Hand-over after my visit to a group of stroke clinics.

Their patients can no longer open the right hand. They want a brain-machine-interface rehabilitation set: an EEG headset that picks up the attempt to open the hand, a powered finger orthosis with stimulation of the forearm muscle, an arm support, a stop box and a tablet for the therapist. They expect to take 100 sets a year.

What they need:
- The four fingers move together through at least 60 degrees at the knuckles, up to straight, within 1.5 s, against a spastic pull of 30 N acting 35 mm beyond the knuckles. The motor may be rated 6 W at most.
- With the power off, a spasm or a helper can still move the fingers. They give way before 70 N at the same place.
- The support carries a forearm of 23 N and can be set for lighter ones. It reaches 350 mm in from the table's edge, moves through 120 mm of height, and fixes without drilling to tables 15 to 40 mm thick.
- The headset fits heads 140 to 160 mm wide and 180 to 200 mm long, has no cable to the table, and runs five hours on a charge.
- Stimulation is up to 30 mA, through their stock skin pads, 25 x 45 mm, on DIN 42802 touch-proof plugs.
- One press takes the power off the arm, and restarting is a separate act.
- Power comes from their 12 V, 2 A medical adapter. IEC 60601-1 applies.
- Whatever touches skin can be cleaned between patients.
- A therapist carries the whole set between rooms: 4 kg at most.

We mill, turn and fold sheet ourselves. Our suppliers mould, cast, forge, print and sinter, cut gears, wind springs, coat, sew and populate circuit boards.

---

**What the hand asks for**

The spastic pull sets the finger drive: 30 N at 35 mm is 1.05 Nm at the knuckles. Sixty degrees in 1.5 s is only 40 deg/s, so I can trade speed for torque. The support has a different job. It carries 23 N at the end of a long arm, and the patient should hardly notice it.

**Getting torque to the knuckles**

A motor at the knuckle would be the shortest path, but a 22 x 54 mm gearmotor would stand out beside the index finger, where the hand reaches for things. I lay it across the forearm instead. A cable could carry the force forward, but it only pulls, and a slack cable tells the controller nothing about the finger angle. A rigid rod works both ways.

Crank, rod and finger lever form a parallelogram with 22 mm arms, so the fingers turn exactly as the crank does. The crank stands 51 degrees to the rod's line at one end of the travel and 125 at the other. The rod force is therefore at most 1.66 / (0.022 x 0.78) = 97 N at peak torque. The rod is aluminium, 3 x 9 mm and 200 mm between its eyes. It would buckle sideways at about 345 N.

The motor is a 12 V, 6 W type with a 250:1 planetary head rated 1.3 Nm. Limited to 0.4 A, it gives 0.92 Nm at the head, which used directly would hold only 26 N at 35 mm. A 17:34 spur pair of module 0.8 gives 0.92 x 2 x 0.9 = 1.66 Nm, or 47 N. Speed without load is 6000 / 250 / 2 = 12 rpm, which is 72 deg/s. The tooth force on the motor shaft is 0.92 / 0.0068 / cos 20° = 144 N at 8 mm from the face, where the head allows 150 N at 10 mm. That is a thin margin.

For a spasm with the power off, the gear sits on a tolerance ring that slips at 2 Nm, or 57 N at the fingers. End stops and angle sensor are on the fingers' side of the ring, so a slip loses neither. At the slip the tooth force is 2 / 0.0136 / cos 20° = 156 N, above the head's 150 N though 2 mm nearer its face, so the head's bearings are to be tested. Unless its maker allows that load at 8 mm, the pinion's shaft needs an outer bearing.

The hinge stands on the thumb side, next to the rod. When the ring slips, the fingers press with 59 N at their strap, 34 mm out and about 50 mm to one side of the hinge. That is some 3 Nm of tilt, so it runs in a double-row bearing, 10 x 19 x 7.

The splint takes the rod's reaction. Its saddle is a 3 mm wall that lies over the top of the forearm. That is too limber alone, so a 12 mm spine runs forward along the thumb side, and a buttress ties the spine's root to the motor housing's seat. The palm plate ends 19 mm behind the knuckle axis to leave the fingers room to close.

**Carrying a forearm**

A powered support would put more motors round a weak arm. A counterweight on a 48 mm tail would need 6.4 / 0.048 = 133 N, or 13.6 kg. A spring does it.

Level, with the lower peg 11 mm below its top stop, the spring is stretched 41.9 mm. At 3.42 N/mm that is 143 N on a 45 mm lever: 6.4 Nm, which balances the 23 N forearm and the equipment. A thumb wheel moves the peg through 18 mm on an M5 screw. At the lowest setting with the arm fully down, the spring pulls 249 N, which is 880 MPa in its 2.2 mm wire. That is just over the usual limit for extension springs, 0.45 of the wire's strength or some 870 MPa, so the softer spring called for below must also be stressed less. With the arm fully up at the lightest setting it is still stretched 2.4 mm, so it never drops off its pegs.

For the reach I use three 88 mm swing links and a 153 mm lift arm. Two longer links would reach as far, but they leave only two ways to stand for each place of the post. The third joint lets the links fold away from the elbow. Stretched out, 23 N at 455 mm is 10.5 Nm, and the support's own weight brings the base swivel to an estimated 15.5 Nm. Two needle bearings 7.94 mm apart share that as 1.95 kN each, a quarter of their static rating. With the cradle swung square to the arm, the forearm hangs 27 mm further out and the load is some 6% higher. The swivel pins are case-hardened and ground, because the needles run straight on them.

The cradle is folded sheet. It swivels on the arm's tip and tilts 30 degrees each way against disc springs: 1.1 Nm of friction against the 0.5 Nm that the cradle and orthosis apply.

**Reading the scalp**

Two pods slide 5 degrees each way in slots in a nylon arch. A plain half circle of its 78 mm radius would touch a head with its feet at 154 mm, and with the pod shoes, which stand 5 mm inside it, at 146. So the arch is made of two arcs whose centres lie 16 mm apart. Each pod holds two electrodes 20 mm apart. A pod's axis is not square to the scalp, so each electrode has its own carrier and spring, with 14 mm of travel at about 1.6 to 3 N. A screw in the rear band draws the headset back against the temples.

**What each family is made of**

There are 21 nylon shapes. At 100 sets a year a mould for each makes no sense, so they are laser-sintered PA12, with housing walls of 2 mm and 0.3 mm between fitting pieces. Swing links, post and lift arm are milled 6061. Hanger and tray are laser-cut 5052, folded and painted. Gears are hobbed from pre-hardened 42CrMo4. Bearings, motor, switches, electrodes and tablet are bought.

**Power, leads and the stop**

The adapter feeds the stop box. There a relay holds itself in after the green button, and the red button opens both the coil and the load. A medical isolating converter then floats everything on the arm. One 5 mm cable, 1.5 m long, runs to the forearm housing, and two touch-proof leads go on to the skin pads. The headset has its own cell and a radio. Its charging port faces the scalp, so it cannot be charged while worn.

**Putting it together**

The support is built from the post down, link by link. The spring goes on with the arm raised and the peg at its top stop, where it needs only 8 N. The crank shaft's bearings are pressed on by their inner rings, then into the chassis by their outer rings, so no force passes the balls. Motor, gears and sensor go on the chassis before it enters the housing. In service the electrodes snap off, and liner, cuff, palm pad, tray pad and head pads peel off their hook-and-loop dots.

**Against the brief**

- Finger travel: 74 degrees between stops, from 70 bent to 4 past straight. At peak torque I estimate that the splint's give costs 4 to 6 degrees, and at 30 N up to 6 x 1.05 / 1.66 = 4. With a stop at straight, a spasm would keep the fingers bent by that much, so the crank goes 4 degrees further: 74 - 4 = 70 degrees are left under load, up to straight. The 60 degrees are met. Straight isn't shown, as the 4 degrees past it only just cover the estimated give: the exact angle is to be taken from a loaded splint, the clutch hub's stop slot cut to suit, and tested on relaxed hands too.
- Time: 74 / 72 = 1.03 s without load. Loaded, to be tested.
- Pull and motor: 47 N at peak and 1.2 / 0.035 = 34 N at the rated 1.2 Nm, against 30 N, and 6 W. Met.
- Giving way: 57 N nominal against 70 N. The ring's scatter is to be tested.
- Forearm of 23 N: met at mid height only. I estimate a lift of 34 N at 15 degrees down and 13 N at 15 degrees up, so the arm drifts back to the middle. The lightest setting suits about 14 N. The balance also shifts as the cradle swivels. The wheel is too slow to follow a moving arm, so it is set for the middle of each exercise, and the drift toward the ends is to be tried on patients. A longer, softer spring must give the same 143 N at mid height and vary less; its size, room and lighter settings are to be worked out, and so is a way to hook it on: half as stiff, it still pulls 143 - 1.71 x (41.9 - 2.4) = 75 N with the arm raised, against 8 N now.
- Reach: 427 mm from the edge with the arm level, about 400 mm at the ends of the lift. Met.
- Height: 2 x 153 x sin 35° = 176 mm at the arm's tip between its stops. The closed hand meets the table before the lower stop, which I estimate leaves about 130 mm. That is too close to 120 mm for a verdict: the closed hand's clearance is to be worked out, and the post made taller if it falls short. With the forearm in line with the arm, the tilt keeps it level. Across the arm, the cradle leans with it by some 16 degrees at the bottom of 120 mm and 31 at the top, which is to be tried on patients.
- Tables: the clamp opens from 7 to 55 mm. Met.
- Head width: 2 x (73 + 8) = 162 mm between the pod shoes and 170 between the arch's feet, against 160. Met for wide heads. If I draw the head as an ellipse, one of 160 mm pushes the electrodes in by up to 12 of their 14 mm, but one of 140 mm by only 1 to 3, so the headset is to be tried on narrow heads. Head length: 30 mm of screw travel, to be tried on heads.
- Five hours: 700 mAh at an estimated 30 mA is 23 hours. Met.
- Attempt to open the hand: whether four dry electrodes pick it up is to be tested on patients before release.
- Stimulation: the plugs and pads fit. 48 V drives 30 mA through at most 1.6 kilohm, to be tested on skin.
- Stop and restart: met by the relay circuit.
- Adapter: the arm takes 0.8 A at 12 V, about 1 A with the converter's losses, against 2 A. Met for the arm, missed for tablet and headset, which charge from supplies of their own. The stop box needs an outlet that charges both between sessions, with a converter still to be chosen. IEC 60601-1: to be tested.
- Cleaning: met for the pads and straps that come off, open for the rest. Cuff and head pads peel off for washing like the liner; bonded, they could only be wiped. Finger plate, thumb rest and elbow cup touch the skin as bare sintered nylon, whose pores hold dirt, so they need a sealing coat, which the model lacks. The hydrogel skin pads can't be cleaned, so each patient needs a pair of their own. The cuff runs round the saddle's edge and so pulls along its dots, whose hold is to be tested. The housing's butted seam is no seal against spray, but the housing touches no skin, so a damp cloth will do for it.
- Mass: 3.2 kg estimated against 4 kg, to be weighed.

One habit has to be taught: the lift has no lock, so someone holds the cradle while the arm comes out. If that is forgotten, the empty cradle flies up, so the lift needs a damper; its size is to be worked out for the softer spring, which pushes harder near the top, and patients may feel its drag.

The model that follows doesn't have the softer spring, the damper, the charging outlet and the sealing coat yet. All four hold up its release, above all the damper, without which someone can be hit.

design.py (build123d, millimetres) builds the pieces and their assembly, and ends with product, the parts list, where each made piece names the folder of its shop programs. Its other words: bodies: what moves as one, the first standing still; joins: how the copies of a body hold; joints: a tree, each at 0 in the pose drawn; flexible: thin and springy; stops: copies that meet at the end of a range; loops: pins that close a linkage; couples: gears, screws, belts and cables; springs: their two ends; cables: drawn only; order: each copy with the way it comes from, and how far; show: about six seconds of the product at work; stands: false if it is held, hung or bolted down; mounted: what a wall, door or bench holds; beside: lies by the product; in_place: wound, tied or threaded where it sits; carries: the load of its use; yearly: how many are made in a year; spec: the ratings, loads, sizes and flows of such a product; drives: what moves each axis; tools: tool points with their payload. Part 1 of 4:

FILE: design.py
"""BMI hand rehabilitation set: EEG headset, powered finger orthosis, spring arm support, stop box and tablet."""
import functools
import math

from build123d import *


# ---------------------------------------------------------------- standard sizes
PITCH = {2: 0.4, 2.5: 0.45, 3: 0.5, 4: 0.7, 5: 0.8, 6: 1, 8: 1.25}
CLEAR = {2: 2.4, 3: 3.4, 4: 4.5, 5: 5.5, 6: 6.6}
SINK = 2.24  # head of an ISO 10642 screw, in diameters
SWIVEL_BEARING = (12.7, 17.46, 7.94)  # B-85 drawn cup, full of needles, in pairs: bore, outside, width
THRUST_WASHER, THRUST_BEARING = (13, 20, 1), (5, 12, 4)  # a polymer washer and an F5-12M
LARGE_WASHERS = {3: (3.2, 9, 0.8), 4: (4.3, 12, 1), 5: (5.3, 15, 1.2)}  # ISO 7093
KNUCKLE_BEARING = (10, 19, 7)  # 3800, double row
SHAFT_BEARING = (6, 13, 5)  # 686
BUSH = (6, 8, 12, 6, 0.9)  # flanged polymer bush: bore, outside, flange, length, flange thickness
EYE_BUSH = (4, 5.5, 9.5, 3.9, 0.7)
LEAD_IN, RING_PRESS, BUSH_PRESS = 0.3, 0.01, 0.04
GAP = 0.3  # between sintered pieces
WALL = 2
PILOT, THROUGH, HEAD_ROOM = 1.7, 2.6, 5  # holes for a 2.2 tapping screw

# ---------------------------------------------------------------- table clamp; the table's far edge is y = 0, and its top lies TABLE_TOP above the clamp's knob
TABLE, TABLE_TOP = 18, 108
PLATE_X, PLATE_Y, PLATE_T, PLATE_R = (-16, 50), (-42, 30), 8, (24, 10)
BASE_AXIS, BASE_BOSS = (3, -10), 26
WINDOW, WINDOW_AT = 24, (29, -20)
STOP_AT, STOP_D, STOP_H, KEY_BORE, KEY_DEPTH = (42, 12), 8, 34, 3.7, 18
JAW_X, JAW_W, JAW_SPINE, JAW_REACH, JAW_GAP, JAW_FOOT = 17, 32, (2, 24), -38, 61, 12
JAW_SCREWS = [(JAW_X - 8, 12), (JAW_X + 8, 12)]
CLAMP_Y, CLAMP_PAD, CLAMP_SCREW = -21, 6, 60  # for tables from 12 to 50 thick

# ---------------------------------------------------------------- swing links
LINK, LINK_W, LINK_H, LINK_EDGE = 88, 22, 16, 0.8
LINK_ANGLES = (220, 31, 99)
STOREY, SEAT_COLLAR = 19, 20  # from one link to the next
SEAT_D, SEAT, SEAT_TOP = SWIVEL_BEARING[1] - 2 * RING_PRESS, 2 * SWIVEL_BEARING[2], STOREY - THRUST_WASHER[2]
LIP_BORE, LIP_H, RING_FACE = 16, 2, 12.6
SWIVEL_WASHER, PIN_MOUTH = (15.6, 1.5, 4.2), 4  # outside, thickness and bore: thinner than the lip, it turns clear of the table
PIN_HEAD, PIN_HEAD_H, PIN_PRESS, PIN_THREAD = 15, 1.5, 0.03, 8
JOURNAL, JOURNAL_R = STOREY - LIP_H, SWIVEL_BEARING[0] / 2 - 0.005

# ---------------------------------------------------------------- post, lift arm and spring
POST_X, POST_Y, POST_EDGE, POST_ANGLE = 20, 22, 1.5, -36
LIFT_Z, FORK_R, FORK_ROOT, FORK_SLOT = 128, 8, 106, 14
FORK_FLOOR = ((-FORK_R, LIFT_Z - 8.8), (FORK_R, LIFT_Z - 13.5))  # its two edges stop the lift
POST_FOOT, POST_BORE, POST_MOUTH, POST_SOCKET, POST_SPIGOT, POST_SET_Z, SCREW_BORE = 1, 14, 15.5, 78, 12, 7, 5.5
POST_HOLES, POST_HOLE_D = (66, 75), 5
ANCHOR_Z, ANCHOR_T, ANCHOR_H, ANCHOR_NOSE, ANCHOR_EDGE, ANCHOR_TRAVEL = 50, 8, 12, 5, 1.3, (-18, 0)
ANCHOR_DROP, ANCHOR_NECK, ANCHOR_R = 11, -7.3, 2  # the eye lies below the root, on a neck in the post's slot
ANCHOR_EYE, ANCHOR_THIN, PEG_D, PEG_L, PEG_FACE = -21, -12, 5, 3, -2
SLIDER_Z, SLIDER_PLAY, POCKET_W, POCKET_R = (-12, 24), 0.05, ANCHOR_T + 0.2, 2
POCKET_Z = (ANCHOR_Z + ANCHOR_TRAVEL[0] - ANCHOR_DROP - ANCHOR_H / 2, ANCHOR_Z + ANCHOR_TRAVEL[1] + ANCHOR_H / 2)
ARM, ARM_T, TIP_Z, TAIL_EYE, TAIL_THIN = 153, 12, (2, 16), (-48, 6), -37
ARM_OUTLINE = [(ARM + ARM_T / 2, TIP_Z[0], 0), (ARM + ARM_T / 2, TIP_Z[1], 0), (142, TIP_Z[1], 6), (136, 14, 6), (81, 11, 4), (76, 14, 3), (-4, 10, 80),
               (-43, 21, 14), (-57, 4, 6), (-46.5, -2, 4.5), (-39, 11, 4), (-1.8, -7.6, 7.5), (130, TIP_Z[0], 0)]
LIFT_RANGE, TENSION_WHEEL, TENSION_SCREW = 35, 19, 80
SPRING_WIRE, SPRING_D, SPRING_LOOPS, BARE_COILS, COIL_PITCH, SLEEVE_D, SLEEVE_Z = 2.2, 17, (8, 10), 3, 3.6, 17.5, (8, 77)

# ---------------------------------------------------------------- knuckle and cradle; x runs along the forearm's axis
KNUCKLE_X, KNUCKLE_Y, KNUCKLE_H, TILT_X = -7, (-7.5, 10), 16, 12
LUG_Y, LUG_H = ARM_T / 2 + 0.1, 6  # stops the swivel at the arm's flanks
STEM_L, STEM_SEAT, TILT_STOP, COLLAR_D, COLLAR_T = 20, 4, (4, 12), 18, 1.5
DISC, DISC_SQUEEZE, DISCS = (6.2, 12.5, 0.7, 0.3), 0.2, 3  # DIN 2093 A 12.5: bore, outside, thickness, cone
TILT_SPIGOT, TILT_FLATS, TILT_NUT, BRAKE_WASHER = (10, 7, 2.8), 5, 7, (14, 1)  # the spigot's diameter, flats and length
CRADLE_ANGLE, CRADLE_PITCH, TILT_RANGE = -67, 4, 30
TILT_Z, HANGER_Y, HANGER_T, HANGER_X, HANGER_FLANGE = 57, -53, 3, (-41, 4), 30
HANGER_HOLE, HANGER_HOLE_AT, STAY_AT = 11, (-15, 29), (-31, 23)
CLEAT = [(-14, 23, 5), (-33, 9, 2), (-23, 8, 2), (-31, -6, 3), (-24, -12, 3), (-16, 6, 4), (-9, 8, 2), (-9, 22, 3)]
CLEAT_T, CLEAT_SCREWS = 3, [(-15, 14), (-22, 5)]
FOREARM_R, STRAP_T, PAD_T, TRAY_T, TRAY_SLOPE, TRAY_WALL, BEND_R = 34, 1.5, 4, 2.5, 50, 41, 3
PAD_R = FOREARM_R + STRAP_T
TRAY_R = PAD_R + PAD_T + TRAY_T
TRAY_X, TRAY_RIM_X, PAD_X, PAD_RIM_X = (-53, 36), (-45, 14), (-52, 72), (-44, 22)
THUMB_X, THUMB_DOWN, FLANGE_SLOT = (-32, -5), 17, (-22, -15)
CUP_X, CUP_R, CUP_RIM, CUP_T, CUP_TAB, CUP_FRONT, CUP_SCREWS = -85, 46, 17, 3, 5, -55, [(-45, -7), (-45, 7)]
CUP_BUTTONS, CUP_BUTTON_ANGLE, CUP_HEM, CUP_SEAM = (6, 23), 165, (1, 4), -70
REST_TOP, REST_LEAN, REST_ANGLE = 50, 8, 44
STAY_KNEE, STAY_FOOT, STAY_D = (-50, 41), (-60, 11), 7

# ---------------------------------------------------------------- splint and finger linkage
LINER_T, SPLINT_T = 3, 3
SADDLE_R = FOREARM_R + LINER_T + SPLINT_T
SADDLE = [(-75, 28, 72), (-62, 19, 82), (-40, 15, 97), (-18, 14, 114), (0, 14, 140), (12, 14, 172), (26, 14, 188), (44, 15, 191), (60, 19, 188), (75, 28, 178)]  # angle from the top, rear and front edge
SPINE_X, SPINE_R, SPINE_T, SPINE_ANGLES = (88, 105, 125, 183), 43.5, 12, (37, 53, 69)  # a rib on the saddle's far side, which runs on as the rail
SPINE_ROOT = (41, 7.5, (29, 45, 61))  # its radius, thickness and angles under the housing
BUTTRESS_X, BUTTRESS_Y, BUTTRESS_FOOT = 78, 32, 20  # ties that root to the housing's seat, so the rod's reaction does not bend the thin saddle
RAIL = [(198, 12, (27, 32), (36, 24), (42, 12)), (218, 12, (35, 22), (42, 11), (44.5, 0)),
        (243, 11, (47, 8), (48.5, -2), (48.5, -12)), (266, 9, (48.3, 0), (48.5, -6), (48.3, -12))]  # x, thickness and three points of each section
KNUCKLE_AXIS, BOSS_Y, BOSS_R, HUB_R = (273, -6), (43, 53), 12.5, 10
BOSS_LIP, WEB_X, WEB_INSIDE, KNUCKLE_SEAT = 2, 220, 45, 19.05  # the seat is reamed 3/4 inch, which leaves room for adhesive
COLLAR_RELIEF = (10, 14, 2)  # two radii and the height of a shallow cone that keeps the rail off the turning collar
PALM_X, PALM_Y, PALM_Z, PALM_T, PALM_PAD_T = (212, 254), (-34, 40), -19, 6, 5  # it ends behind the palm's crease
FLEXED, FINGER_SPAN = 20, (-24, 50)  # drawn bent by 20; the stops lie 4 past straight, which makes up for the splint's give, and at 70
FINGER_U, FINGER_Y, FINGER_TOP, FINGER_T, FINGER_STRAP_U = (22, 50), (-52, 61), -15, (6, 14), 34  # a wedge, thickest at its lever
STRAP_SLOT, FENCE_Y, FENCE_TOP, FENCE_R, SKIN_EDGE = (-45, -39), 41, 6, 8, 2
LEVER_Y, CRANK, CRANK_ANGLE, CRANK_T, ROD_T, ROD_W, ROD_EYE = (55, 61), 22, -93, 5, 3, 9, 13
HUB_Y, EYE_PIN_L, ROD_Y, ROD_KNEE = 65, 4, LEVER_Y[1] + EYE_BUSH[4] + 0.05, (45, 15)
STRAP_W, TAB_W, CUFF_W, CUFF_X, CUFF_SKEW, WRIST_X, HAND_X, HAND_SKEW = 20, 16, 50, 49, 20, 170, 231, 16
LAP, PATCH_T, PATCH_X, PATCH_ANGLES = STRAP_T + 0.1, 1, (30, 68), (-76, -48)  # hook tape 20 wide
THUMB_SCREW, THUMB_AT, THUMB_R, THUMB_WALL, THUMB_RING = (243, 24), (227, 44, -55), 12, 3, (-16, 9)
THUMB_KEY, THUMB_KEY_H, THUMB_GROOVE, THUMB_FOOT = (8, 18), 3.5, 1.5, (14, 20)  # the rest slides across the palm on this key, and cannot turn
THUMB_HEADING, THUMB_PITCH = -30, 45  # the thumb lies opposed, under the finger plate's sweep

# ---------------------------------------------------------------- forearm housing; its origin lies on the barrel's axis
BARREL_AT, BARREL_R, BARREL_Y, FLOOR_Z, SEAM_Z = (73, 0, 55), 29, (-35, 55), -12, -7
DRUM_Y, DRUM_Z, CAP_Y = 38.5, -26, 51
HUMP_X, HUMP_Y, HUMP_W, HUMP_TOP, HUMP_SLOPE = (-45, 26), 9, 34, 33, 5
PANEL_Y = (-33, -30)
HOUSING_SCREWS = [(-24, -14), (-24, 28.5), (24, -14), (24, 10)]
ARM_SOCKET_AT, LEAD_SOCKETS = (17, 5.5), [(-8, 13), (4, 13)]
MODULE, PINION_TEETH, GEAR_TEETH, BACKLASH, TOOTH_W, HUB_L = 0.8, 17, 34, 0.05, 5, 5
SHAFT_AT, MOTOR_ANGLE = (10, 0), 150
CENTRES = MODULE * (PINION_TEETH + GEAR_TEETH) / 2
MOTOR_AT = (SHAFT_AT[0] + CENTRES * math.cos(math.radians(MOTOR_ANGLE)), SHAFT_AT[1] + CENTRES * math.sin(math.radians(MOTOR_ANGLE)))
MOTOR_D, MOTOR_L, MOTOR_PILOT, MOTOR_PCD, MOTOR_SHAFT, MOTOR_Y = 22, 54, 12, 18, 6, 37
CHASSIS_Y, CHASSIS_R, CHASSIS_BOSS_Y, CHASSIS_BOSS_R, SHAFT_SPACER = (34, 40), 26, 20, 9, 6
CHASSIS_SCREWS, CAP_SCREWS = (-18, 22.5), [(9, 19.5), (-20, -1)]
SHAFT_SEAT, SHAFT_LIP, SHAFT_HEAD, GEAR_HUB, PINION_HUB = 2 * SHAFT_BEARING[2] + SHAFT_SPACER, 10.5, 8, 12, 11
TEETH_Y, CROSS_PIN, STOP_PIN_R, STOP_PIN_ANGLE, STOP_SLOT = 42.5, 2, 9.8, 15, 3.4
STOP_PIN, STOP_PIN_OUT, HUB_FLANGE, SLIP_RING = (3, 8), 2.3, (25, 2), (14, 15)
HUB_ROOM = 0.8  # between the turning flange and the housing's base
GEAR_WASHER, HUB_PIN_L = (12.1, 18, 1.2), 16  # DIN 988 support washer 12 x 18, and the pin that stands out over it
SENSOR_ANGLE, SENSOR_HOLES, MAGNET_SEAT = 60, [(11.5, -3), (11.5, 3)], (4.1, 2)
BOARD_T, BOARD_R, BOARD_HOLE = 1.6, 2, 2.4
DRIVE_PLUGS = {"power": (3.5, -17.5, 180), "motor": (-6, -17.5, 180), "stimulator": (15, -5, -90), "sensor": (15, 8, -90)}  # x, y and turn
STIM_PLUGS = {"drive": (19, -8, 180), "leads": (-18, -8, 180)}  # on the underside
DRIVE_BOARD, DRIVE_AT, DRIVE_HOLES = (37, 44), (0, -7, -6.5), [(-15, -18.5), (15, 18.5)]
STIM_BOARD, STIM_AT, STIM_HOLES = (54, 24), (-9, HUMP_Y, 22), [(-23.5, 0), (23.5, 0)]

# ---------------------------------------------------------------- headset; its origin is the centre of the arch
HEAD_AT, HEAD_YAW, HEAD_PITCH = (363, 220, 501), 3, 7
ARCH_R, ARCH_X, ARCH_Y, ARCH_FLAT, ARCH_FOOT, ARCH_BEVEL = (78, 84), 8, (-21, 13), (66, 72), -23, 3  # two arcs about x = -8 and 8, so that the pod shoes clear a head 160 wide
POD_ANGLE, POD_TRAVEL, POD_W, POD_Y, POD_D, POD_TOP, POD_FLOOR, POD_BLOCK = 67, 5, 44, (-38, 22), 43, 123, 93, 101
SHOE_R, SHOE_LUG, SLOT_W, CAP_T = 73, 18, 11, 4
SHOE_SCREWS, POD_POSTS = [(-14, -29), (14, -29), (-8, 17.5), (8, 17.5)], [(0, -15.5), (0, 15.5)]
ELECTRODE_D, ELECTRODE_PITCH, ELECTRODE_Z, CARRIER_T, CARRIER_TRAVEL = 9, 20, 62, 4, 14
LEG_D, LEG_FLAT, SPRING_GUIDE, SNAP_SOCKET, SNAP_BALL, SNAP_NECK = 10, 4.2, 7.4, (6, 5), 3.9, 3.2
POD_SPRING = (0.55, 9, 12, 40)  # wire, outside, coils, free length
CROWN_BASE = [(62, 68, 90, 10, 14), (67, 76, 102, 11, 16), (74, 82, 110, 12, 18)]  # z, width, length, middle, corner
CROWN = [(74, 82, 110, 12, 18), (82, 81, 108, 11.5, 18), (90, 77, 92, 4.5, 19), (96, 68, 72, -2, 19), (98, 56, 56, -5, 16)]
CROWN_SCREWS, ARCH_SCREWS = [(x, y) for x in (-29, 29) for y in (-28, 45)], [(-20, -4), (20, -4)]
EEG_BOARD, EEG_AT, EEG_HOLES = (48, 92), (0, 18, 75), [(x, y) for x in (-20, 20) for y in (-42.5, 32)]
EEG_PLUGS = {"right": (-19.5, -30, 90), "left": (19.5, -30, -90), "key": (0, -31, 180), "cell": (-19.5, -2, 90)}
PORT_AT, PORT = (-21, 14), (9, 11.5)  # under the board; takes a USB Micro-B plug's 8.5 x 10.6 body
CELL, CELL_AT, KEY, KEY_Y = (30, 34, 7), (0, 33, 64), (24, 10, 0.8), -13
BAND_X, BAND_T, BAND_Z, BAND_BACK, BAND_SCREWS, BAND_RECESS = 91, 5, (-22, -6), 119, (-9, 3), 1
BAND_BOSS, BAND_KNOB_L, BAND_PAD, OCCIPUT_Y, BAND_TRAVEL = (14, 8), 40, (34, 6), 94, (-17, 13)
TEMPLE_AT, TEMPLE_ANGLE, TEMPLE = (79, -37), 30, (26, 24, 3)
EAR_AT, EAR_LEAD, RELIEF_L = (82, -10, -88), (100, -12.5, -5), 9

# ---------------------------------------------------------------- stop box and tablet
BOX_AT, BOX, BOX_R, BOX_WALL, FOOT_H, BOX_SEAM = (-190, -153), (156, 112, 54), 16, 2.5, 3, 9
BOX_PANEL, BOX_SCREWS = (114, 49, 7), [(x, y) for x in (-67, 67) for y in (-45, 45)]
STOP_BUTTON_AT, START_BUTTON_AT, VENTS = (4, -2), (33, 34), [(28 + 6 * k, -8) for k in range(7)]
RIB_PITCH, RIB_H = 30, 20  # carry a blow on the stop button
BOX_SOCKETS, BOX_SOCKET_Z = (0, -34), 24  # arm cable and supply
RELAY_BOARD, RELAY_AT, RELAY_HOLES = (56, 76), (-40, -1, 11), [(x, y) for x in (-24, 24) for y in (-34, 34)]
RELAY_PLUGS = {"supply": (-8, 33, 0), "arm": (-11, -33, 0), "stop": (23, -8, 90), "start": (23, 8, 90)}
TABLET_AT, TABLET_YAW, TABLET_LEAN, CASE, CASE_RIM = (344, -569), 15, 32, (216, 164, 14), 9
STYLUS_AT, STYLUS_WAY = (-100, 162.5, -7), (-0.3, 1, 0.5)
STAND_HINGE, STAND_L, STAND_T, STAND_X = 104, 93, 4, (48, 63, 86)

X, Y, Z = Vector(1, 0, 0), Vector(0, 1, 0), Vector(0, 0, 1)
CUT, KEEP = Mode.SUBTRACT, Mode.INTERSECT


def polar(r, angle, about=(0, 0)):
    return about[0] + r * math.cos(math.radians(angle)), about[1] + r * math.sin(math.radians(angle))


# ================================================================ sketches
def polygon(corners):
    """A polygon through (x, y) or (x, y, corner radius)."""
    with BuildSketch() as sketch:
        Polygon(*[c[:2] for c in corners], align=None)
        for x, y, *r in corners:
            if r and r[0]:
                fillet(sketch.vertices().sort_by_distance((x, y, 0))[0], r[0])
    return sketch.sketch


def oblong(xs, ys, r=0):
    return polygon([(xs[0], ys[0], r), (xs[1], ys[0], r), (xs[1], ys[1], r), (xs[0], ys[1], r)])


def centred(w, h, r=0, at=(0, 0)):
    return oblong((at[0] - w / 2, at[0] + w / 2), (at[1] - h / 2, at[1] + h / 2), r)


def circles(d, *places):
    with BuildSketch() as sketch:
        with Locations(*places):
            Circle(d / 2)
    return sketch.sketch


def double_dee(d, flats):
    with BuildSketch() as sketch:
        Circle(d / 2)
        Rectangle(d, flats, mode=KEEP)
    return sketch.sketch


def slot(a, b, width):
    with BuildSketch() as sketch:
        with Locations(((a[0] + b[0]) / 2, (a[1] + b[1]) / 2)):
            SlotCenterToCenter(math.dist(a, b), width, rotation=math.degrees(math.atan2(b[1] - a[1], b[0] - a[0])))
    return sketch.sketch


def arc_slot(a, b, c, width):
    with BuildSketch() as sketch:
        SlotArc(Edge.make_three_point_arc(a, b, c), width)
    return sketch.sketch


def sector(radii, start, end):
    with BuildSketch() as sketch:
        with BuildLine():
            for r in radii:
                CenterArc((0, 0), r, start, end - start)
            for angle in (start, end):
                Line(polar(radii[0], angle), polar(radii[1], angle))
        make_face()
    return sketch.sketch


def tangents(wheels):
    """The straights of a band that runs round (x, y, radius): to the left round a positive radius. Each is start, end, heading."""
    runs = []
    for (x0, y0, r0), (x1, y1, r1) in zip(wheels, wheels[1:]):
        heading = math.degrees(math.atan2(y1 - y0, x1 - x0) - math.asin((r1 - r0) / math.hypot(x1 - x0, y1 - y0)))
        runs.append((polar(r0, heading - 90, (x0, y0)), polar(r1, heading - 90, (x1, y1)), heading))
    return runs


def band_edges(wheels, left=0, closed=False):
    runs = tangents([*wheels, wheels[0]] if closed else wheels)
    runs = [(polar(left, h + 90, a), polar(left, h + 90, b), h) for a, b, h in runs]
    turns = zip(runs, runs[1:] + runs[:closed])
    return [Edge.make_line(a, b) for a, b, _ in runs] + [Edge.make_tangent_arc(b, polar(1, h), c) for (_, b, h), (c, _, _) in turns if math.dist(b, c) > 1e-6]


def hull(*wheels):
    """The outline round circles (x, y, radius), listed counter-clockwise."""
    return Face(Wire(band_edges(wheels, closed=True)))


def ribbon(wheels, t):
    """The section of a strip that is t thick on the left of its course."""
    runs = tangents(wheels)
    ends = [Edge.make_line(p, polar(t, h + 90, p)) for p, h in ((runs[0][0], runs[0][2]), (runs[-1][1], runs[-1][2]))]
    return Face(Wire(band_edges(wheels) + band_edges(wheels, t) + ends))


def gear_outline(teeth):
    """Involute teeth of 20 degrees, one of them centred on +x."""
    pitch = MODULE * teeth / 2
    base, root, tip = pitch * math.cos(math.radians(20)), pitch - 1.25 * MODULE, pitch + MODULE
    involute = lambda r: math.degrees(math.sqrt(max(r / base, 1) ** 2 - 1) - math.acos(min(base / r, 1)))
    half = lambda r: 90 / teeth - math.degrees(BACKLASH / 2 / pitch) + involute(pitch) - involute(r)
    radii = [root + (tip - root) * k / 5 for k in range(6)]
    with BuildSketch() as sketch:
        with BuildLine():
            for mid in (360 * k / teeth for k in range(teeth)):
                for side in (-1, 1):
                    Spline(*[polar(r, mid + side * half(r)) for r in radii])
                CenterArc((0, 0), tip, mid - half(tip), 2 * half(tip))
                CenterArc((0, 0), root, mid + half(root), 360 / teeth - 2 * half(root))
        make_face()
    return sketch.sketch


# ================================================================ features
def pad(sketch, axis, start, end, mode=Mode.ADD):
    """Extrudes a sketch from start to end along an axis. The sketch is in (y, z) for X, (x, z) for Y and (x, y) for Z."""
    plane = Plane.YZ if axis == X else Plane.XZ if axis == Y else Plane.XY
    extrude(Pos(axis * start) * (plane.location * sketch), end - start, dir=axis, mode=mode)


def boss(d, at, way, length, mode=Mode.ADD):
    add(Solid.make_cylinder(d / 2, length, Plane(at, z_dir=way)), mode=mode)


def hole(d, at, way, depth):
    boss(d, at, way, depth, CUT)


def countersink(d, at, way):
    add(Solid.make_cone(d / 2, 0, d / 2, Plane(at, z_dir=way)), mode=CUT)


def seat(d, at, way, depth):
    """A bore with a lead-in."""
    hole(d, at, way, depth)
    countersink(d + 2 * LEAD_IN, at, way)


def tapped(d, at, way, depth):
    """A blind thread, with its core drilled two pitches deeper."""
    hole(d, at, way, depth)
    hole(d - PITCH[d], at, way, depth + 2 * PITCH[d])


def spin(profile, mode=Mode.ADD):
    """Revolves (radius, z) about the z axis."""
    revolve(Plane.XZ.location * polygon(profile), Axis.Z, mode=mode)


def turned(profile):
    with BuildPart() as part:
        spin(profile)
    return part.part


def sleeve(bore, outside, length):
    return [(bore / 2, 0), (outside / 2, 0), (outside / 2, length), (bore / 2, length)]


def developed(wheels, t):
    """A sheet that lies on the left of its course in (y, z): its flats (from, to, start, heading) and bends (from, to, angle, inner radius, k) along the blank's y."""
    runs, flats, bends, v = tangents(wheels), [], [], 0
    for (a, b, heading), (_, _, r), after in zip(runs, wheels[1:], [*runs[1:], None]):
        flats.append((v, v := v + math.dist(a, b), a, heading))
        if after:
            angle, inner = math.copysign(((after[2] - heading) * math.copysign(1, r)) % 360, r), r - t if r > 0 else -r
            k = 0.38 if inner <= t else 0.43 if inner <= 3 * t else 0.5
            bends.append((v, v := v + math.radians(abs(angle)) * (inner + k * t), angle, inner, k))
    return flats, bends


def folded(blank, wheels, t):
    """The blank, bent along its course."""
    flats, bends = developed(wheels, t)
    lay = lambda v, start, heading: Pos(0, *start) * Rot(heading, 0, 0) * Pos(0, -v, 0)
    with BuildPart() as part:
        for v0, v1, start, heading in flats:
            extrude(lay(v0, start, heading) * Compound((blank & oblong((-500, 500), (v0, v1))).faces()), t, dir=(0, *polar(1, heading + 90)))
        for (v0, v1, angle, _, _), flat, (y, z, r) in zip(bends, flats, wheels[1:]):
            steps, sections = max(4, round((v1 - v0) / 5)), []
            for k in range(steps + 1):
                v, heading = v0 + (v1 - v0) * k / steps, flat[3] + angle * k / steps
                span = Compound(blank.faces()[0].intersect(Edge.make_line((-500, v), (500, v))).edges()).bounding_box()
                sections.append((lay(0, polar(r, heading - 90, (y, z)), heading) * Plane.XZ.location, (round(span.min.X, 5), round(span.max.X, 5))))
            even = len({span for _, span in sections}) == 1
            place, span = sections[0]
            bend = Solid.revolve((place * oblong(span if even else (-300, 300), (0, t))).face(), abs(angle), Axis((0, y, z), X * math.copysign(1, r)))
            add(bend if even else bend & Solid.make_loft([(place * oblong(span, (-1, t + 1))).wire() for place, span in sections]))
    return part.part


# ================================================================ standard parts
def driven(profile, recess, top, depth):
    """A screw with a hexagon socket."""
    with BuildPart() as part:
        spin(profile)
        pad(polygon([polar(recess / math.sqrt(3), 60 * k) for k in range(6)]), Z, top - depth, top, CUT)
    return part.part


def shank(d, length):
    return [(0, -length), (0.38 * d, -length), (d / 2, 0.12 * d - length)]


def make_cap_screw(d, length):
    head, key = {2: (3.8, 1.5), 3: (5.5, 2.5)}[d]
    return driven([*shank(d, length), (d / 2, 0), (head / 2, 0), (head / 2, d, d / 10), (0, d)], key, d, d / 2)


def make_button_screw(d, length):
    return driven([*shank(d, length), (d / 2, 0), (0.95 * d, 0), (0.95 * d, 0.25 * d, 0.15 * d), (0.45 * d, 0.55 * d), (0, 0.55 * d)], 0.63 * d, 0.55 * d, d / 3)


def make_sunk_screw(d, length):
    return driven([*shank(d, length), (d / 2, -(SINK - 1) * d / 2), (SINK * d / 2, 0), (0, 0)], 0.63 * d, 0, 0.4 * d)


def make_set_screw(d, length):
    return driven([*shank(d, length), (d / 2, 0), (0, 0)], d / 2, 0, d / 2)


def make_shoulder_screw(d, shoulder, thread, length, head):
    """The head bears on z = 0."""
    return driven([*shank(thread, shoulder + length), (thread / 2, -shoulder), (d / 2 - 0.01, -shoulder), (d / 2 - 0.01, 0), (head[0] / 2, 0), (head[0] / 2, head[1], 0.5), (0, head[1])], d / 2, head[1], 2)


def make_tapping_screw(d, length):
    with BuildPart() as part:
        spin([(0, -length), (0.1 * d, -length), (d / 2, 0.8 * d - length), (d / 2, 0), (0.95 * d, 0), (0.95 * d, 0.83 * d, 0.45 * d), (0, 0.83 * d)])
        for w, h in ((d, d / 5), (d / 5, d)):
            pad(centred(w, h), Z, 0.4 * d, d, CUT)
    return part.part


def make_thumb_screw(d, length, head, collar):
    """A knurled screw; head and collar are diameter and height."""
    with BuildPart() as part:
        top = collar[1] + head[1]
        spin([*shank(d, length), (d / 2, 0), (collar[0] / 2, 0), (collar[0] / 2, collar[1]), (head[0] / 2, collar[1]), (head[0] / 2, top), (0, top)])
        pad(circles(head[0] / 16, *[polar(head[0] / 2, 15 * k) for k in range(24)]), Z, collar[1], top, CUT)
        hole(d, (0, 0, top), -Z, 1)
    return part.part


def make_lock_nut(d, flats, height):
    with BuildPart() as part:
        pad(polygon([polar(flats / math.sqrt(3), 60 * k) for k in range(6)]), Z, 0, 0.75 * height)
        boss(0.92 * flats, (0, 0, 0), Z, height)
        hole(d, (0, 0, 0), Z, height)
    return part.part


def make_thumb_nut():
    """DIN 466 M3."""
    with BuildPart() as part:
        spin([(1.5, 0), (3, 0), (3, 3.9), (6, 3.9), (6, 6.9), (1.5, 6.9)])
        pad(circles(0.6, *[polar(6, 15 * k + 7.5) for k in range(24)]), Z, 3.9, 6.9, CUT)
    return part.part


def make_stud(d, length):
    """A self-clinching stud; its head lies flush in the sheet at z = 0."""
    return turned([(0, 0), (d / 2, 0), (d / 2, length - 0.12 * d), (0.38 * d, length), (0, length)])


def make_disc_spring():
    """Drawn at its free height, so each disc reaches into what it presses; its middle is z = 0."""
    bore, outside, t, cone = DISC
    low, high = -(t + cone) / 2, (t + cone) / 2
    return turned([(bore / 2, high - t), (outside / 2, low), (outside / 2, low + t), (bore / 2, high)])


def make_insert(d, length):
    return turned([(r, z - length) for r, z in sleeve(d, d + 1, length)])


def make_spring_pin(d, length):
    """ISO 8752, drawn nearly closed."""
    with BuildPart() as part:
        r = (d + BUSH_PRESS) / 2
        spin([(0.3 * d, 0), (0.42 * d, 0), (r, 0.15 * d), (r, length - 0.15 * d), (0.42 * d, length), (0.3 * d, length)])
        pad(oblong((0, d), (-d / 20, d / 20)), Z, 0, length, CUT)
    return part.part


def make_magnet():
    return turned([(0, 0), (2, 0), (2, MAGNET_SEAT[1]), (0, MAGNET_SEAT[1])])


def make_ring(bearing, outer):
    bore, outside, width = bearing
    race = bore + 0.32 * (outside - bore)
    return turned(sleeve(race + 0.5, outside, width) if outer else sleeve(bore, race, width))


def make_needle_bearing():
    """Cup and needles as one, at the bore that they have when pressed in."""
    bore, outside, width = SWIVEL_BEARING
    return turned([(bore / 2 + 0.01, 0), (outside / 2, 0, 0.6), (outside / 2, width, 0.6), (bore / 2 + 0.01, width)])


def make_thrust_ring(bore):
    """Half of the thrust bearing, with the balls left out."""
    return turned(sleeve(bore, THRUST_BEARING[1], THRUST_BEARING[2] / 2))


def make_washer(bore, outside, t):
    return turned(sleeve(bore, outside, t))


def make_bush(bore, outside, flange, length, t):
    """The flange lies on z = 0, the sleeve below."""
    r = (outside + BUSH_PRESS) / 2
    return turned([(bore / 2 + 0.02, t - length), (r - 0.2, t - length), (r, t - length + 0.4), (r, 0), (flange / 2, 0), (flange / 2, t), (bore / 2 + 0.02, t)])


def make_board(size, holes):
    with BuildPart() as part:
        pad(centred(*size, BOARD_R), Z, 0, BOARD_T)
        pad(circles(BOARD_HOLE, *holes), Z, 0, BOARD_T, CUT)
    return part.part


# ================================================================ table clamp
def plate_outline():
    (x0, x1), (y0, y1), (front, rear) = PLATE_X, PLATE_Y, PLATE_R
    return polygon([(x0, y0, front), (x1, y0, front), (x1, y1, rear), (x0, y1, rear)])


def bearing_seat(x, y, collar):
    boss(collar, (x, y, 1), Z, SEAT_TOP - 1)
    seat(SEAT_D, (x, y, SEAT_TOP), -Z, SEAT)
    hole(LIP_BORE, (x, y, 0), Z, SEAT_TOP)


def make_base_plate():
    with BuildPart() as part:
        pad(plate_outline(), Z, 0, PLATE_T)
        chamfer(part.edges().group_by(Axis.Z)[-1], LINK_EDGE)
        bearing_seat(*BASE_AXIS, BASE_BOSS)
        hole(WINDOW, (*WINDOW_AT, 0), Z, PLATE_T)
        for at in JAW_SCREWS:
            hole(CLEAR[6], (*at, 0), Z, PLATE_T)
            countersink(SINK * 6, (*at, PLATE_T), -Z)
        hole(CLEAR[4], (*STOP_AT, 0), Z, PLATE_T)
        countersink(SINK * 4, (*STOP_AT, 0), Z)
    return part.part


def jaw_outline():
    (front, back), low = JAW_SPINE, -JAW_GAP - JAW_FOOT
    return polygon([(front, 0), (front, -JAW_GAP, 7), (JAW_REACH, -JAW_GAP, 2), (JAW_REACH, low, 2), (back, low, 16), (back, 0)])


def make_clamp_jaw():
    with BuildPart() as part:
        pad(jaw_outline(), X, -JAW_W / 2, JAW_W / 2)
        for x, y in JAW_SCREWS:
            tapped(6, (x - JAW_X, y, 0), -Z, 15)
        hole(8, (0, CLAMP_Y, -JAW_GAP), -Z, JAW_FOOT)
    return part.part


CLAMP_OPEN = (JAW_GAP + JAW_FOOT - CLAMP_PAD - CLAMP_SCREW, JAW_GAP - CLAMP_PAD)


def make_clamp_screw():
    """A star knob on an M8 stud; z = 0 is the stud's end, under its peg."""
    with BuildPart() as part:
        knob = -CLAMP_SCREW
        spin([(0, knob - 24), (20, knob - 24, 3), (20, knob - 12, 3), (8, knob - 10), (8, knob), (4, knob), (4, 0), (2.53, 0), (2.53, 4), (0, 4)])
        pad(circles(12, *[polar(22, 60 * k) for k in range(6)]), Z, knob - 24, knob - 10, CUT)
    return part.part


def make_clamp_pad():
    return turned([(2.5, 0), (9, 0), (12, 3), (12, CLAMP_PAD), (0, CLAMP_PAD), (0, 4), (2.5, 4)])


STOP_POST = [(0, 0), (STOP_D / 2 - 0.3, 0), (STOP_D / 2, 0.3), (STOP_D / 2, STOP_H - 0.5), (STOP_D / 2 - 0.5, STOP_H), (0, STOP_H)]


def make_stop_post():
    with BuildPart() as part:
        spin(STOP_POST)
        tapped(4, (0, 0, 0), Z, 10)
        hole(KEY_BORE, (0, 0, STOP_H), -Z, KEY_DEPTH)
    return part.part


def make_hex_key():
    with BuildPart() as part:
        with BuildLine(Plane.XZ) as path:
            FilletPolyline((0, 0), (0, 27), (14, 27), radius=7)
        sweep(polygon([polar(math.sqrt(3), 60 * k) for k in range(6)]), path.line)
    return part.part


# ================================================================ swing links
def link_outline():
    return slot((0, 0), (LINK, 0), LINK_W)


def make_swing_link():
    with BuildPart() as part:
        pad(link_outline(), Z, 0, LINK_H)
        chamfer(part.edges().filter_by(Plane.XY), LINK_EDGE)
        hole(PIN_HEAD + 0.2, (0, 0, LINK_H), -Z, PIN_HEAD_H)
        seat(SWIVEL_BEARING[0], (0, 0, LINK_H - PIN_HEAD_H), -Z, LINK_H)
        bearing_seat(LINK, 0, SEAT_COLLAR)
    return part.part


def sunk_washer(d, outside, t, bore=None):
    """The profile of a washer for a countersunk screw."""
    bore = bore or CLEAR[d]
    return [(bore / 2, 0), (outside / 2, 0), (outside / 2, t), (SINK * d / 2, t), (bore / 2, t - (SINK * d - bore) / 2)]


# Stretched out, the arm puts 15.5 Nm on the base swivel: 1.95 kN on each bearing, a quarter of its static rating. The needles run on the pins, which are hardened and ground.
PIN_R, PIN_LENGTH = (SWIVEL_BEARING[0] + PIN_PRESS) / 2, JOURNAL + LINK_H
PIN_NOSE = [(JOURNAL_R - 0.4, 0), (JOURNAL_R, 0.4)]
PIVOT_PIN = [(0, 0), *PIN_NOSE, (JOURNAL_R, JOURNAL - 1), (PIN_R, JOURNAL), (PIN_R, PIN_LENGTH - PIN_HEAD_H), (PIN_HEAD / 2, PIN_LENGTH - PIN_HEAD_H), (PIN_HEAD / 2, PIN_LENGTH), (0, PIN_LENGTH)]
WASHER_T, SPIGOT_R, POST_PIVOT_L = 2.8, POST_BORE / 2 - 0.01, JOURNAL + POST_SPIGOT
POST_PIVOT = [(SCREW_BORE / 2, 0), *PIN_NOSE, (JOURNAL_R, JOURNAL), (COLLAR_D / 2, JOURNAL), (COLLAR_D / 2, JOURNAL + POST_FOOT), (SPIGOT_R + 0.6, JOURNAL + POST_FOOT),
              (SPIGOT_R, JOURNAL + POST_FOOT + 0.6), (SPIGOT_R, POST_PIVOT_L - 0.4), (SPIGOT_R - 0.4, POST_PIVOT_L), (SCREW_BORE / 2, POST_PIVOT_L)]


def make_pivot_pin():
    with BuildPart() as part:
        spin(PIVOT_PIN)
        tapped(3, (0, 0, 0), Z, PIN_THREAD)
        countersink(PIN_MOUTH, (0, 0, 0), Z)  # the screw's head reaches through its washer
    return part.part


def make_swivel_washer():
    return turned(sunk_washer(3, *SWIVEL_WASHER))


def make_end_washer():
    return turned(sunk_washer(4, RING_FACE, WASHER_T))


def make_post_pivot():
    return turned(POST_PIVOT)


# ================================================================ post and lift arm
def post_outline():
    x = POST_X / 2
    return hull((-x, POST_FOOT, 0), (x, POST_FOOT, 0), (x, FORK_ROOT - 3, 0), (FORK_R + 6, FORK_ROOT + 2, -6), (0, LIFT_Z, FORK_R), (-FORK_R - 6, FORK_ROOT + 2, -6), (-x, FORK_ROOT - 3, 0))


def pocket_outline():
    """The slot that the anchor stands out of; its ends stop the travel."""
    return oblong((-POCKET_W / 2, POCKET_W / 2), POCKET_Z, POCKET_R)


def make_post():
    with BuildPart() as part:
        pad(centred(POST_X, POST_Y), Z, 0, LIFT_Z + FORK_R + 1)
        chamfer(part.edges().filter_by(Axis.Z), POST_EDGE)
        pad(post_outline(), Y, -POST_Y, POST_Y, KEEP)
        (x0, z0), (x1, z1) = FORK_FLOOR
        pad(polygon([(2 * x0 - x1, 2 * z0 - z1), (2 * x1 - x0, 2 * z1 - z0), (2 * x1 - x0, LIFT_Z + 20), (2 * x0 - x1, LIFT_Z + 20)]), Y, -FORK_SLOT / 2, FORK_SLOT / 2, CUT)
        hole(BUSH[0], (0, 0, LIFT_Z), -Y, POST_Y)
        hole(4, (0, 0, LIFT_Z), Y, POST_Y)
        pad(pocket_outline(), X, -POST_X / 2, 0, CUT)
        hole(POST_BORE, (0, 0, POST_FOOT), Z, POST_SOCKET - POST_FOOT)
        countersink(POST_MOUTH, (0, 0, POST_FOOT), Z)
        add(Solid.make_cone(POST_BORE / 2, 0, 0.3 * POST_BORE, Plane((0, 0, POST_SOCKET))), mode=CUT)  # the drill's point
        hole(4, (0, 0, POST_SET_Z), -Y, POST_Y)
        for z in POST_HOLES:
            hole(POST_HOLE_D, (0, 0, z), X, POST_X)
    return part.part


def anchor_outline():
    """Root, neck and eye; a relief under the root clears the edge of the slider's window."""
    r, half = ANCHOR_R, ANCHOR_H / 2
    return hull((ANCHOR_NOSE - r, r - half, r), (ANCHOR_NOSE - r, half - r, r), (ANCHOR_THIN + r, half - r, r), (ANCHOR_THIN - r, half - ANCHOR_DROP + r, -r),
                (ANCHOR_EYE, -ANCHOR_DROP, half), (ANCHOR_NECK - r, r - half - ANCHOR_DROP, r), (ANCHOR_NECK + r, -half, -r), (ANCHOR_NECK + 3 * r, r - half, r))


def make_spring_anchor():
    """Its root lies in the slider's window, and the tension screw passes through it."""
    with BuildPart() as part:
        pad(anchor_outline(), Y, -ANCHOR_T / 2, ANCHOR_T / 2)
        chamfer(part.edges().filter_by(Plane.XZ), ANCHOR_EDGE)
        pad(oblong((-40, ANCHOR_THIN), (-20, 20)), Y, -ANCHOR_T, PEG_FACE, CUT)
        hole(4, (ANCHOR_EYE, PEG_FACE, -ANCHOR_DROP), Y, ANCHOR_T)
        hole(SCREW_BORE, (0, 0, -ANCHOR_H), Z, 2 * ANCHOR_H)
    return part.part


SLIDER_R = (POST_BORE - SLIDER_PLAY) / 2
SLIDER = [(0, SLIDER_Z[0]), (SLIDER_R - 0.4, SLIDER_Z[0]), (SLIDER_R, SLIDER_Z[0] + 0.4), (SLIDER_R, SLIDER_Z[1] - 0.4), (SLIDER_R - 0.4, SLIDER_Z[1]), (0, SLIDER_Z[1])]


def slider_window():
    return centred(ANCHOR_T + 2 * SLIDER_PLAY, ANCHOR_H + 2 * SLIDER_PLAY, POCKET_R)


def make_anchor_slider():
    """The tension screw's nut. Its length takes the spring's moment into the post's bore, so the screw is only pulled."""
    with BuildPart() as part:
        spin(SLIDER)
        pad(slider_window(), X, -POST_BORE, POST_BORE, CUT)
        hole(5, (0, 0, 0), -Z, -SLIDER_Z[0])
        hole(SCREW_BORE, (0, 0, 0), Z, SLIDER_Z[1])
    return part.part


def make_lift_arm():
    with BuildPart() as part:
        pad(polygon(ARM_OUTLINE), Y, -ARM_T / 2, ARM_T / 2)
        fillet(part.edges().filter_by(Axis.Z).group_by(Axis.X)[-1], ARM_T / 2 - 0.01)
        pad(oblong((-70, TAIL_THIN), (-20, 30)), Y, -ARM_T, PEG_FACE, CUT)
        for side in (-1, 1):
            seat(BUSH[1], (0, side * ARM_T / 2, 0), -side * Y, ARM_T)
        hole(4, (TAIL_EYE[0], PEG_FACE, TAIL_EYE[1]), Y, ARM_T)
        seat(BUSH[1], (ARM, 0, TIP_Z[1]), -Z, TIP_Z[1])
    return part.part


PEGS = Vector(ANCHOR_EYE, PEG_FACE, ANCHOR_Z - ANCHOR_DROP), Vector(TAIL_EYE[0], PEG_FACE, LIFT_Z + TAIL_EYE[1])
HOOKS = [peg - Y * PEG_L / 2 for peg in PEGS]
SPRING_FITTED = (PEGS[1] - PEGS[0]).length


def make_lift_spring():
    """Its narrow loops lie round pegs at z = 0 and at its fitted length; an elastic sleeve hides all but the top coils."""
    with BuildPart() as part:
        r, top, eye = (SPRING_D - SPRING_WIRE) / 2, SPRING_FITTED - SPRING_LOOPS[1], (PEG_D + SPRING_WIRE) / 2 + 0.2
        spin([(0, SLEEVE_Z[0]), (SLEEVE_D / 2, SLEEVE_Z[0], 0.5), (SLEEVE_D / 2, SLEEVE_Z[1], 0.5), (r - 0.5, SLEEVE_Z[1]), (r - 0.5, top), (0, top)])
        with Locations(*[(0, 0, top - 1.2 - k * COIL_PITCH) for k in range(BARE_COILS)]):
            Torus(r, SPRING_WIRE / 2)
        for peg, inward, length in zip((0, SPRING_FITTED), (1, -1), SPRING_LOOPS):
            middle, root = peg + 0.18 * inward, peg + (length + 1) * inward
            with BuildLine(Plane.XZ) as loop:
                Line((-eye, root), (-eye, middle))
                ThreePointArc((-eye, middle), (0, middle - eye * inward), (eye, middle))
                Line((eye, middle), (eye, root))
            sweep(Pos(0, 0, root) * circles(SPRING_WIRE, (-eye, 0)), loop.line)
    return part.part


# ================================================================ knuckle and cradle
def knuckle_outline():
    return polygon([(KNUCKLE_X, -KNUCKLE_H, 4), (TILT_X + KNUCKLE_H / 2, -KNUCKLE_H, 7.9), (TILT_X + KNUCKLE_H / 2, 0, 7.9), (-KNUCKLE_X, 0, 0),
                    (-KNUCKLE_X, LUG_H, 1), (KNUCKLE_X, LUG_H, 1)])


def make_knuckle():
    with BuildPart() as part:
        pad(knuckle_outline(), Y, *KNUCKLE_Y)
        pad(oblong((-20, 20), (-20, LUG_Y)), Z, 0, LUG_H, CUT)
        hole(5, (0, 0, 0), -Z, KNUCKLE_H)
        hole(BUSH[0], (0, 0, 0), -Z, STEM_SEAT)
        seat(BUSH[1], (TILT_X, KNUCKLE_Y[1], -KNUCKLE_H / 2), -Y, 20)
        hole(TILT_STOP[0], (0, KNUCKLE_Y[1], -KNUCKLE_H / 2), -Y, TILT_STOP[1] / 2)
    return part.part


BRAKE_Z, DISC_H = COLLAR_T + 2 * BUSH[4] + KNUCKLE_Y[1] - KNUCKLE_Y[0], DISC[2] + DISC[3] - DISC_SQUEEZE
DISC_Z = BRAKE_Z + BRAKE_WASHER[1]
TILT_NUT_Z, TILT_FLATS_Z, TILT_PIN_R, TILT_PIN_THREAD = DISC_Z + DISCS * DISC_H, BRAKE_Z - 0.5, BUSH[0] / 2 - 0.01, 8.5
TILT_PIN_L = TILT_NUT_Z + TILT_NUT + 1
TILT_PIN = [(0, -TILT_SPIGOT[2]), (TILT_SPIGOT[0] / 2, -TILT_SPIGOT[2]), (TILT_SPIGOT[0] / 2, 0), (COLLAR_D / 2, 0), (COLLAR_D / 2, COLLAR_T), (TILT_PIN_R, COLLAR_T),
            (TILT_PIN_R, TILT_PIN_L - 0.5), (TILT_PIN_R - 0.5, TILT_PIN_L), (0, TILT_PIN_L)]

def make_tilt_pin():
    """The hanger sits on the flats of its spigot; those of its threaded end drive the brake washer, so nothing turns against the nut."""
    with BuildPart() as part:
        spin(TILT_PIN)
        for flats, start, end in ((TILT_SPIGOT[1], -TILT_SPIGOT[2], 0), (TILT_FLATS, TILT_FLATS_Z, TILT_PIN_L)):
            for side in (-1, 1):
                pad(centred(COLLAR_D, 4, at=(0, side * (flats / 2 + 2))), Z, start, end, CUT)
        tapped(4, (0, 0, -TILT_SPIGOT[2]), Z, TILT_PIN_THREAD)
    return part.part


def brake_washer_blank():
    return circles(BRAKE_WASHER[0], (0, 0)) - double_dee(BUSH[0] + 0.1, TILT_FLATS + 0.1)


def make_brake_washer():
    with BuildPart() as part:
        pad(brake_washer_blank(), Z, 0, BRAKE_WASHER[1])
    return part.part


def trough(r, wall, bend):
    """The course of the outer face of a trough whose three sides lie r from the forearm's axis."""
    y, z = (r - bend) * math.tan(math.radians(TRAY_SLOPE / 2)), bend - r
    rim = polar(wall - bend * math.tan(math.radians(TRAY_SLOPE / 2)), TRAY_SLOPE, polar(bend, TRAY_SLOPE - 90, (y, z)))
    return [(-rim[0], rim[1], 0), (-y, z, bend), (y, z, bend), (*rim, 0)]


def trough_blank(wheels, t, floor, rim):
    flats, bends = developed(wheels, t)
    v0, v1, end = bends[0][0] - 3, bends[1][1] + 3, flats[-1][1]
    return polygon([(rim[0], 0, 6), (rim[1], 0, 6), (floor[1], v0, 6), (floor[1], v1, 6), (rim[1], end, 6), (rim[0], end, 6), (floor[0], v1, 6), (floor[0], v0, 6)])


TRAY_COURSE = trough(TRAY_R, TRAY_WALL, BEND_R + TRAY_T)
PAD_COURSE = trough(PAD_R + PAD_T, TRAY_WALL + 5, PAD_R)
WALL_DOWN, WALL_OUT = Vector(0, *polar(1, -TRAY_SLOPE)), Vector(0, *polar(1, -90 - TRAY_SLOPE))
CREASE = Vector(0, HANGER_Y + HANGER_T, (TRAY_R - (HANGER_Y + HANGER_T) * WALL_OUT.Y) / WALL_OUT.Z)  # where the hanger's inner faces meet
HANGER_TOP = TILT_Z + KNUCKLE_H / 2 + 2
HANGER_BEND = (CREASE.Y + BEND_R, CREASE.Z + BEND_R * math.tan(math.radians(45 - TRAY_SLOPE / 2)), BEND_R + HANGER_T)
HANGER_END = CREASE + WALL_DOWN * HANGER_FLANGE + WALL_OUT * HANGER_T
HANGER_COURSE = [(HANGER_Y, HANGER_TOP, 0), HANGER_BEND, (HANGER_END.Y, HANGER_END.Z, 0)]
THUMB_SEATS = [CREASE + WALL_DOWN * THUMB_DOWN + X * x for x in THUMB_X]
TILT_SLOT = [polar(TILT_X, 180 + CRADLE_PITCH + k * (TILT_RANGE - 1), (0, TILT_Z)) for k in (-1, 0, 1)]


def hanger_blank():
    end, (x0, x1) = developed(HANGER_COURSE, HANGER_T)[0][-1][1], HANGER_X
    flat = lambda x, z: (x, HANGER_TOP - z)
    blank = polygon([(-19, 0, 8), (10, 0, 9), (*flat(10, 52), 9), (*flat(x1, 36), 20), (x1, end, 6), (x0, end, 6), (*flat(x0, 30), 10)])
    blank -= [Pos(*flat(0, TILT_Z)) * double_dee(TILT_SPIGOT[0] + 0.1, TILT_SPIGOT[1] + 0.1), circles(HANGER_HOLE, flat(*HANGER_HOLE_AT)), circles(CLEAR[3], *[flat(*p) for p in (*CLEAT_SCREWS, STAY_AT)]),
              arc_slot(*[flat(*p) for p in TILT_SLOT], TILT_STOP[0] + 0.4)]
    v = end - HANGER_FLANGE + THUMB_DOWN
    return blank - [circles(CLEAR[3], *[(x, v) for x in THUMB_X]), slot(*[(x, v) for x in FLANGE_SLOT], 5)]


def make_hanger():
    return folded(hanger_blank(), HANGER_COURSE, HANGER_T)


def make_lead_cleat():
    """A hook for the stimulation leads between sessions."""
    with BuildPart() as part:
        pad(polygon(CLEAT), Y, HANGER_Y - CLEAT_T, HANGER_Y)
        pad(circles(CLEAR[3], *CLEAT_SCREWS), Y, HANGER_Y - CLEAT_T, HANGER_Y, CUT)
    return part.part


def tray_blank():
    end = developed(TRAY_COURSE, TRAY_T)[0][-1][1]
    both = lambda *rows: [v for row in rows for v in (row, end - row)]
    vents = [slot((x, v), (x + 7, v), 4) for x in (-36, -18, 0, 16) for v in both(29, end / 2 - 6)] + [slot((x, v), (x + 10, v), 3) for x in (-21, 2) for v in both(7)]
    return trough_blank(TRAY_COURSE, TRAY_T, TRAY_X, TRAY_RIM_X) - vents - circles(CLEAR[3], *[(x, v) for x, row in ((7, 18), (16, 20), (27, end / 2)) for v in set(both(row))])


def make_tray():
    with BuildPart() as part:
        add(folded(tray_blank(), TRAY_COURSE, TRAY_T))
        for at in THUMB_SEATS:
            hole(3, at, -WALL_OUT, TRAY_T)
        for at in CUP_SCREWS:
            hole(CLEAR[3], (*at, -TRAY_R), Z, TRAY_T)
            countersink(SINK * 3, (*at, TRAY_T - TRAY_R), -Z)
    return part.part


def tray_pad_blank():
    return trough_blank(PAD_COURSE, PAD_T, PAD_X, PAD_RIM_X)


def make_tray_pad():
    return folded(tray_pad_blank(), PAD_COURSE, PAD_T)


def make_elbow_cup():
    with BuildPart() as part:
        floor = -TRAY_R - CUP_T
        course = [(0, floor, 0), (10, floor + 14, 14), (CUP_R - 16, 7, 16), (CUP_R, CUP_RIM, 0)]
        wall = ribbon(course, CUP_T) + oblong((CUP_R - CUP_T, CUP_R + CUP_HEM[0]), (CUP_RIM - CUP_HEM[1], CUP_RIM + 1), 1.5)
        behind = Pos(CUP_X, 0, 0) * Plane.YZ.location
        revolve(behind * wall, Axis((CUP_X, 0, 0), Z), 180)
        for half in (wall, wall.mirror(Plane.YZ)):
            pad(half, X, CUP_X, CUP_FRONT)
        seam = ribbon([(0, floor - 0.6, 0), *[(y, z, r + 0.6) for y, z, r in course[1:3]], (CUP_R + 0.6, CUP_RIM - 1, 0)], CUP_T)
        for half in (seam, seam.mirror(Plane.YZ)):
            pad(half, X, CUP_SEAM - 1, CUP_SEAM + 1)
        pad(oblong((CUP_FRONT - 4, CUP_SCREWS[0][0] + 12), (-14, 14), 3), Z, -TRAY_R - CUP_TAB, -TRAY_R)
        rest = polygon([(CUP_R - CUP_T - 1, CUP_RIM - 8), (CUP_R + 1, CUP_RIM - 8), (CUP_R + 1, CUP_RIM), (CUP_R + REST_LEAN, REST_TOP, 1.5),
                        (CUP_R + REST_LEAN - 5, REST_TOP, 1.5), (CUP_R - CUP_T - 1, CUP_RIM)])
        revolve(Pos(CUP_X, 0, 0) * Rot(0, 0, 90 - REST_ANGLE / 2) * Plane.YZ.location * rest, Axis((CUP_X, 0, 0), Z), REST_ANGLE)
        foot = (STAY_FOOT[0], HANGER_Y, STAY_FOOT[1])
        boss(9, foot, Y, -HANGER_Y - CUP_R + 1)
        hole(4, foot, Y, 7.5)
        pad(circles(CLEAR[3], *CUP_SCREWS), Z, -TRAY_R - CUP_TAB, -TRAY_R, CUT)
        (a, _, heading), buttons = tangents(course)[1], Pos(CUP_X, 0, 0) * Rot(0, 0, CUP_BUTTON_ANGLE)
        for along in CUP_BUTTONS:
            add(buttons * Solid.make_cylinder(7, 4, Plane((0, *polar(2, heading + 90, polar(along, heading, a))), z_dir=(0, *polar(1, heading - 90)))))
    return part.part


def make_elbow_stay():
    with BuildPart() as part:
        hand, knee, foot = (Vector(x, HANGER_Y - STAY_D / 2 - 0.5, z) for x, z in (STAY_AT, STAY_KNEE, STAY_FOOT))
        for end in (hand, foot):
            boss(STAY_D, knee, end - knee, (end - knee).length)
        pad(circles(11, STAY_AT, STAY_KNEE, STAY_FOOT), Y, HANGER_Y - STAY_D - 1, HANGER_Y)
        pad(circles(CLEAR[3], STAY_AT, STAY_FOOT), Y, HANGER_Y - STAY_D - 1, HANGER_Y, CUT)
    return part.part


# ================================================================ splint, finger plate and straps
def on_arm(r, angle, along=0):
    """(y, z) on a circle round the forearm's axis, by the angle from the top toward the thumb side, and on along its tangent."""
    return polar(along, -angle, polar(r, 90 - angle))


def saddle_course(r):
    return [(*on_arm(r, SADDLE[0][0], -3), 0), (0, 0, -r), (*on_arm(r, SADDLE[-1][0], 3), 0)]


def saddle_blank(r, t):
    v = lambda angle: 3 + math.radians(angle - SADDLE[0][0]) * (r + t / 2)
    end, first, last = v(SADDLE[-1][0]) + 3, SADDLE[0], SADDLE[-1]
    with BuildSketch() as sketch:
        with BuildLine():
            for k in (1, 2):
                Spline(*[(row[k], v(row[0])) for row in SADDLE])
            Polyline((first[1], 3), (first[1] + 4, 0), (first[2] - 6, 0), (first[2], 3))
            Polyline((last[1], end - 3), (last[1] + 4, end), (last[2] - 6, end), (last[2], end - 3))
        make_face()
    return sketch.sketch


def palm_outline(inset=0):
    return oblong((PALM_X[0] + inset, PALM_X[1] - inset), (PALM_Y[0] + inset, PALM_Y[1] - inset), 14 - inset)


UNDER_PALM = PALM_Z - PALM_T
THUMB_SEAT = UNDER_PALM - THUMB_KEY_H
RACE_Y = BOSS_Y[1] - BOSS_LIP - KNUCKLE_BEARING[2]  # the knuckle bearing's inner side
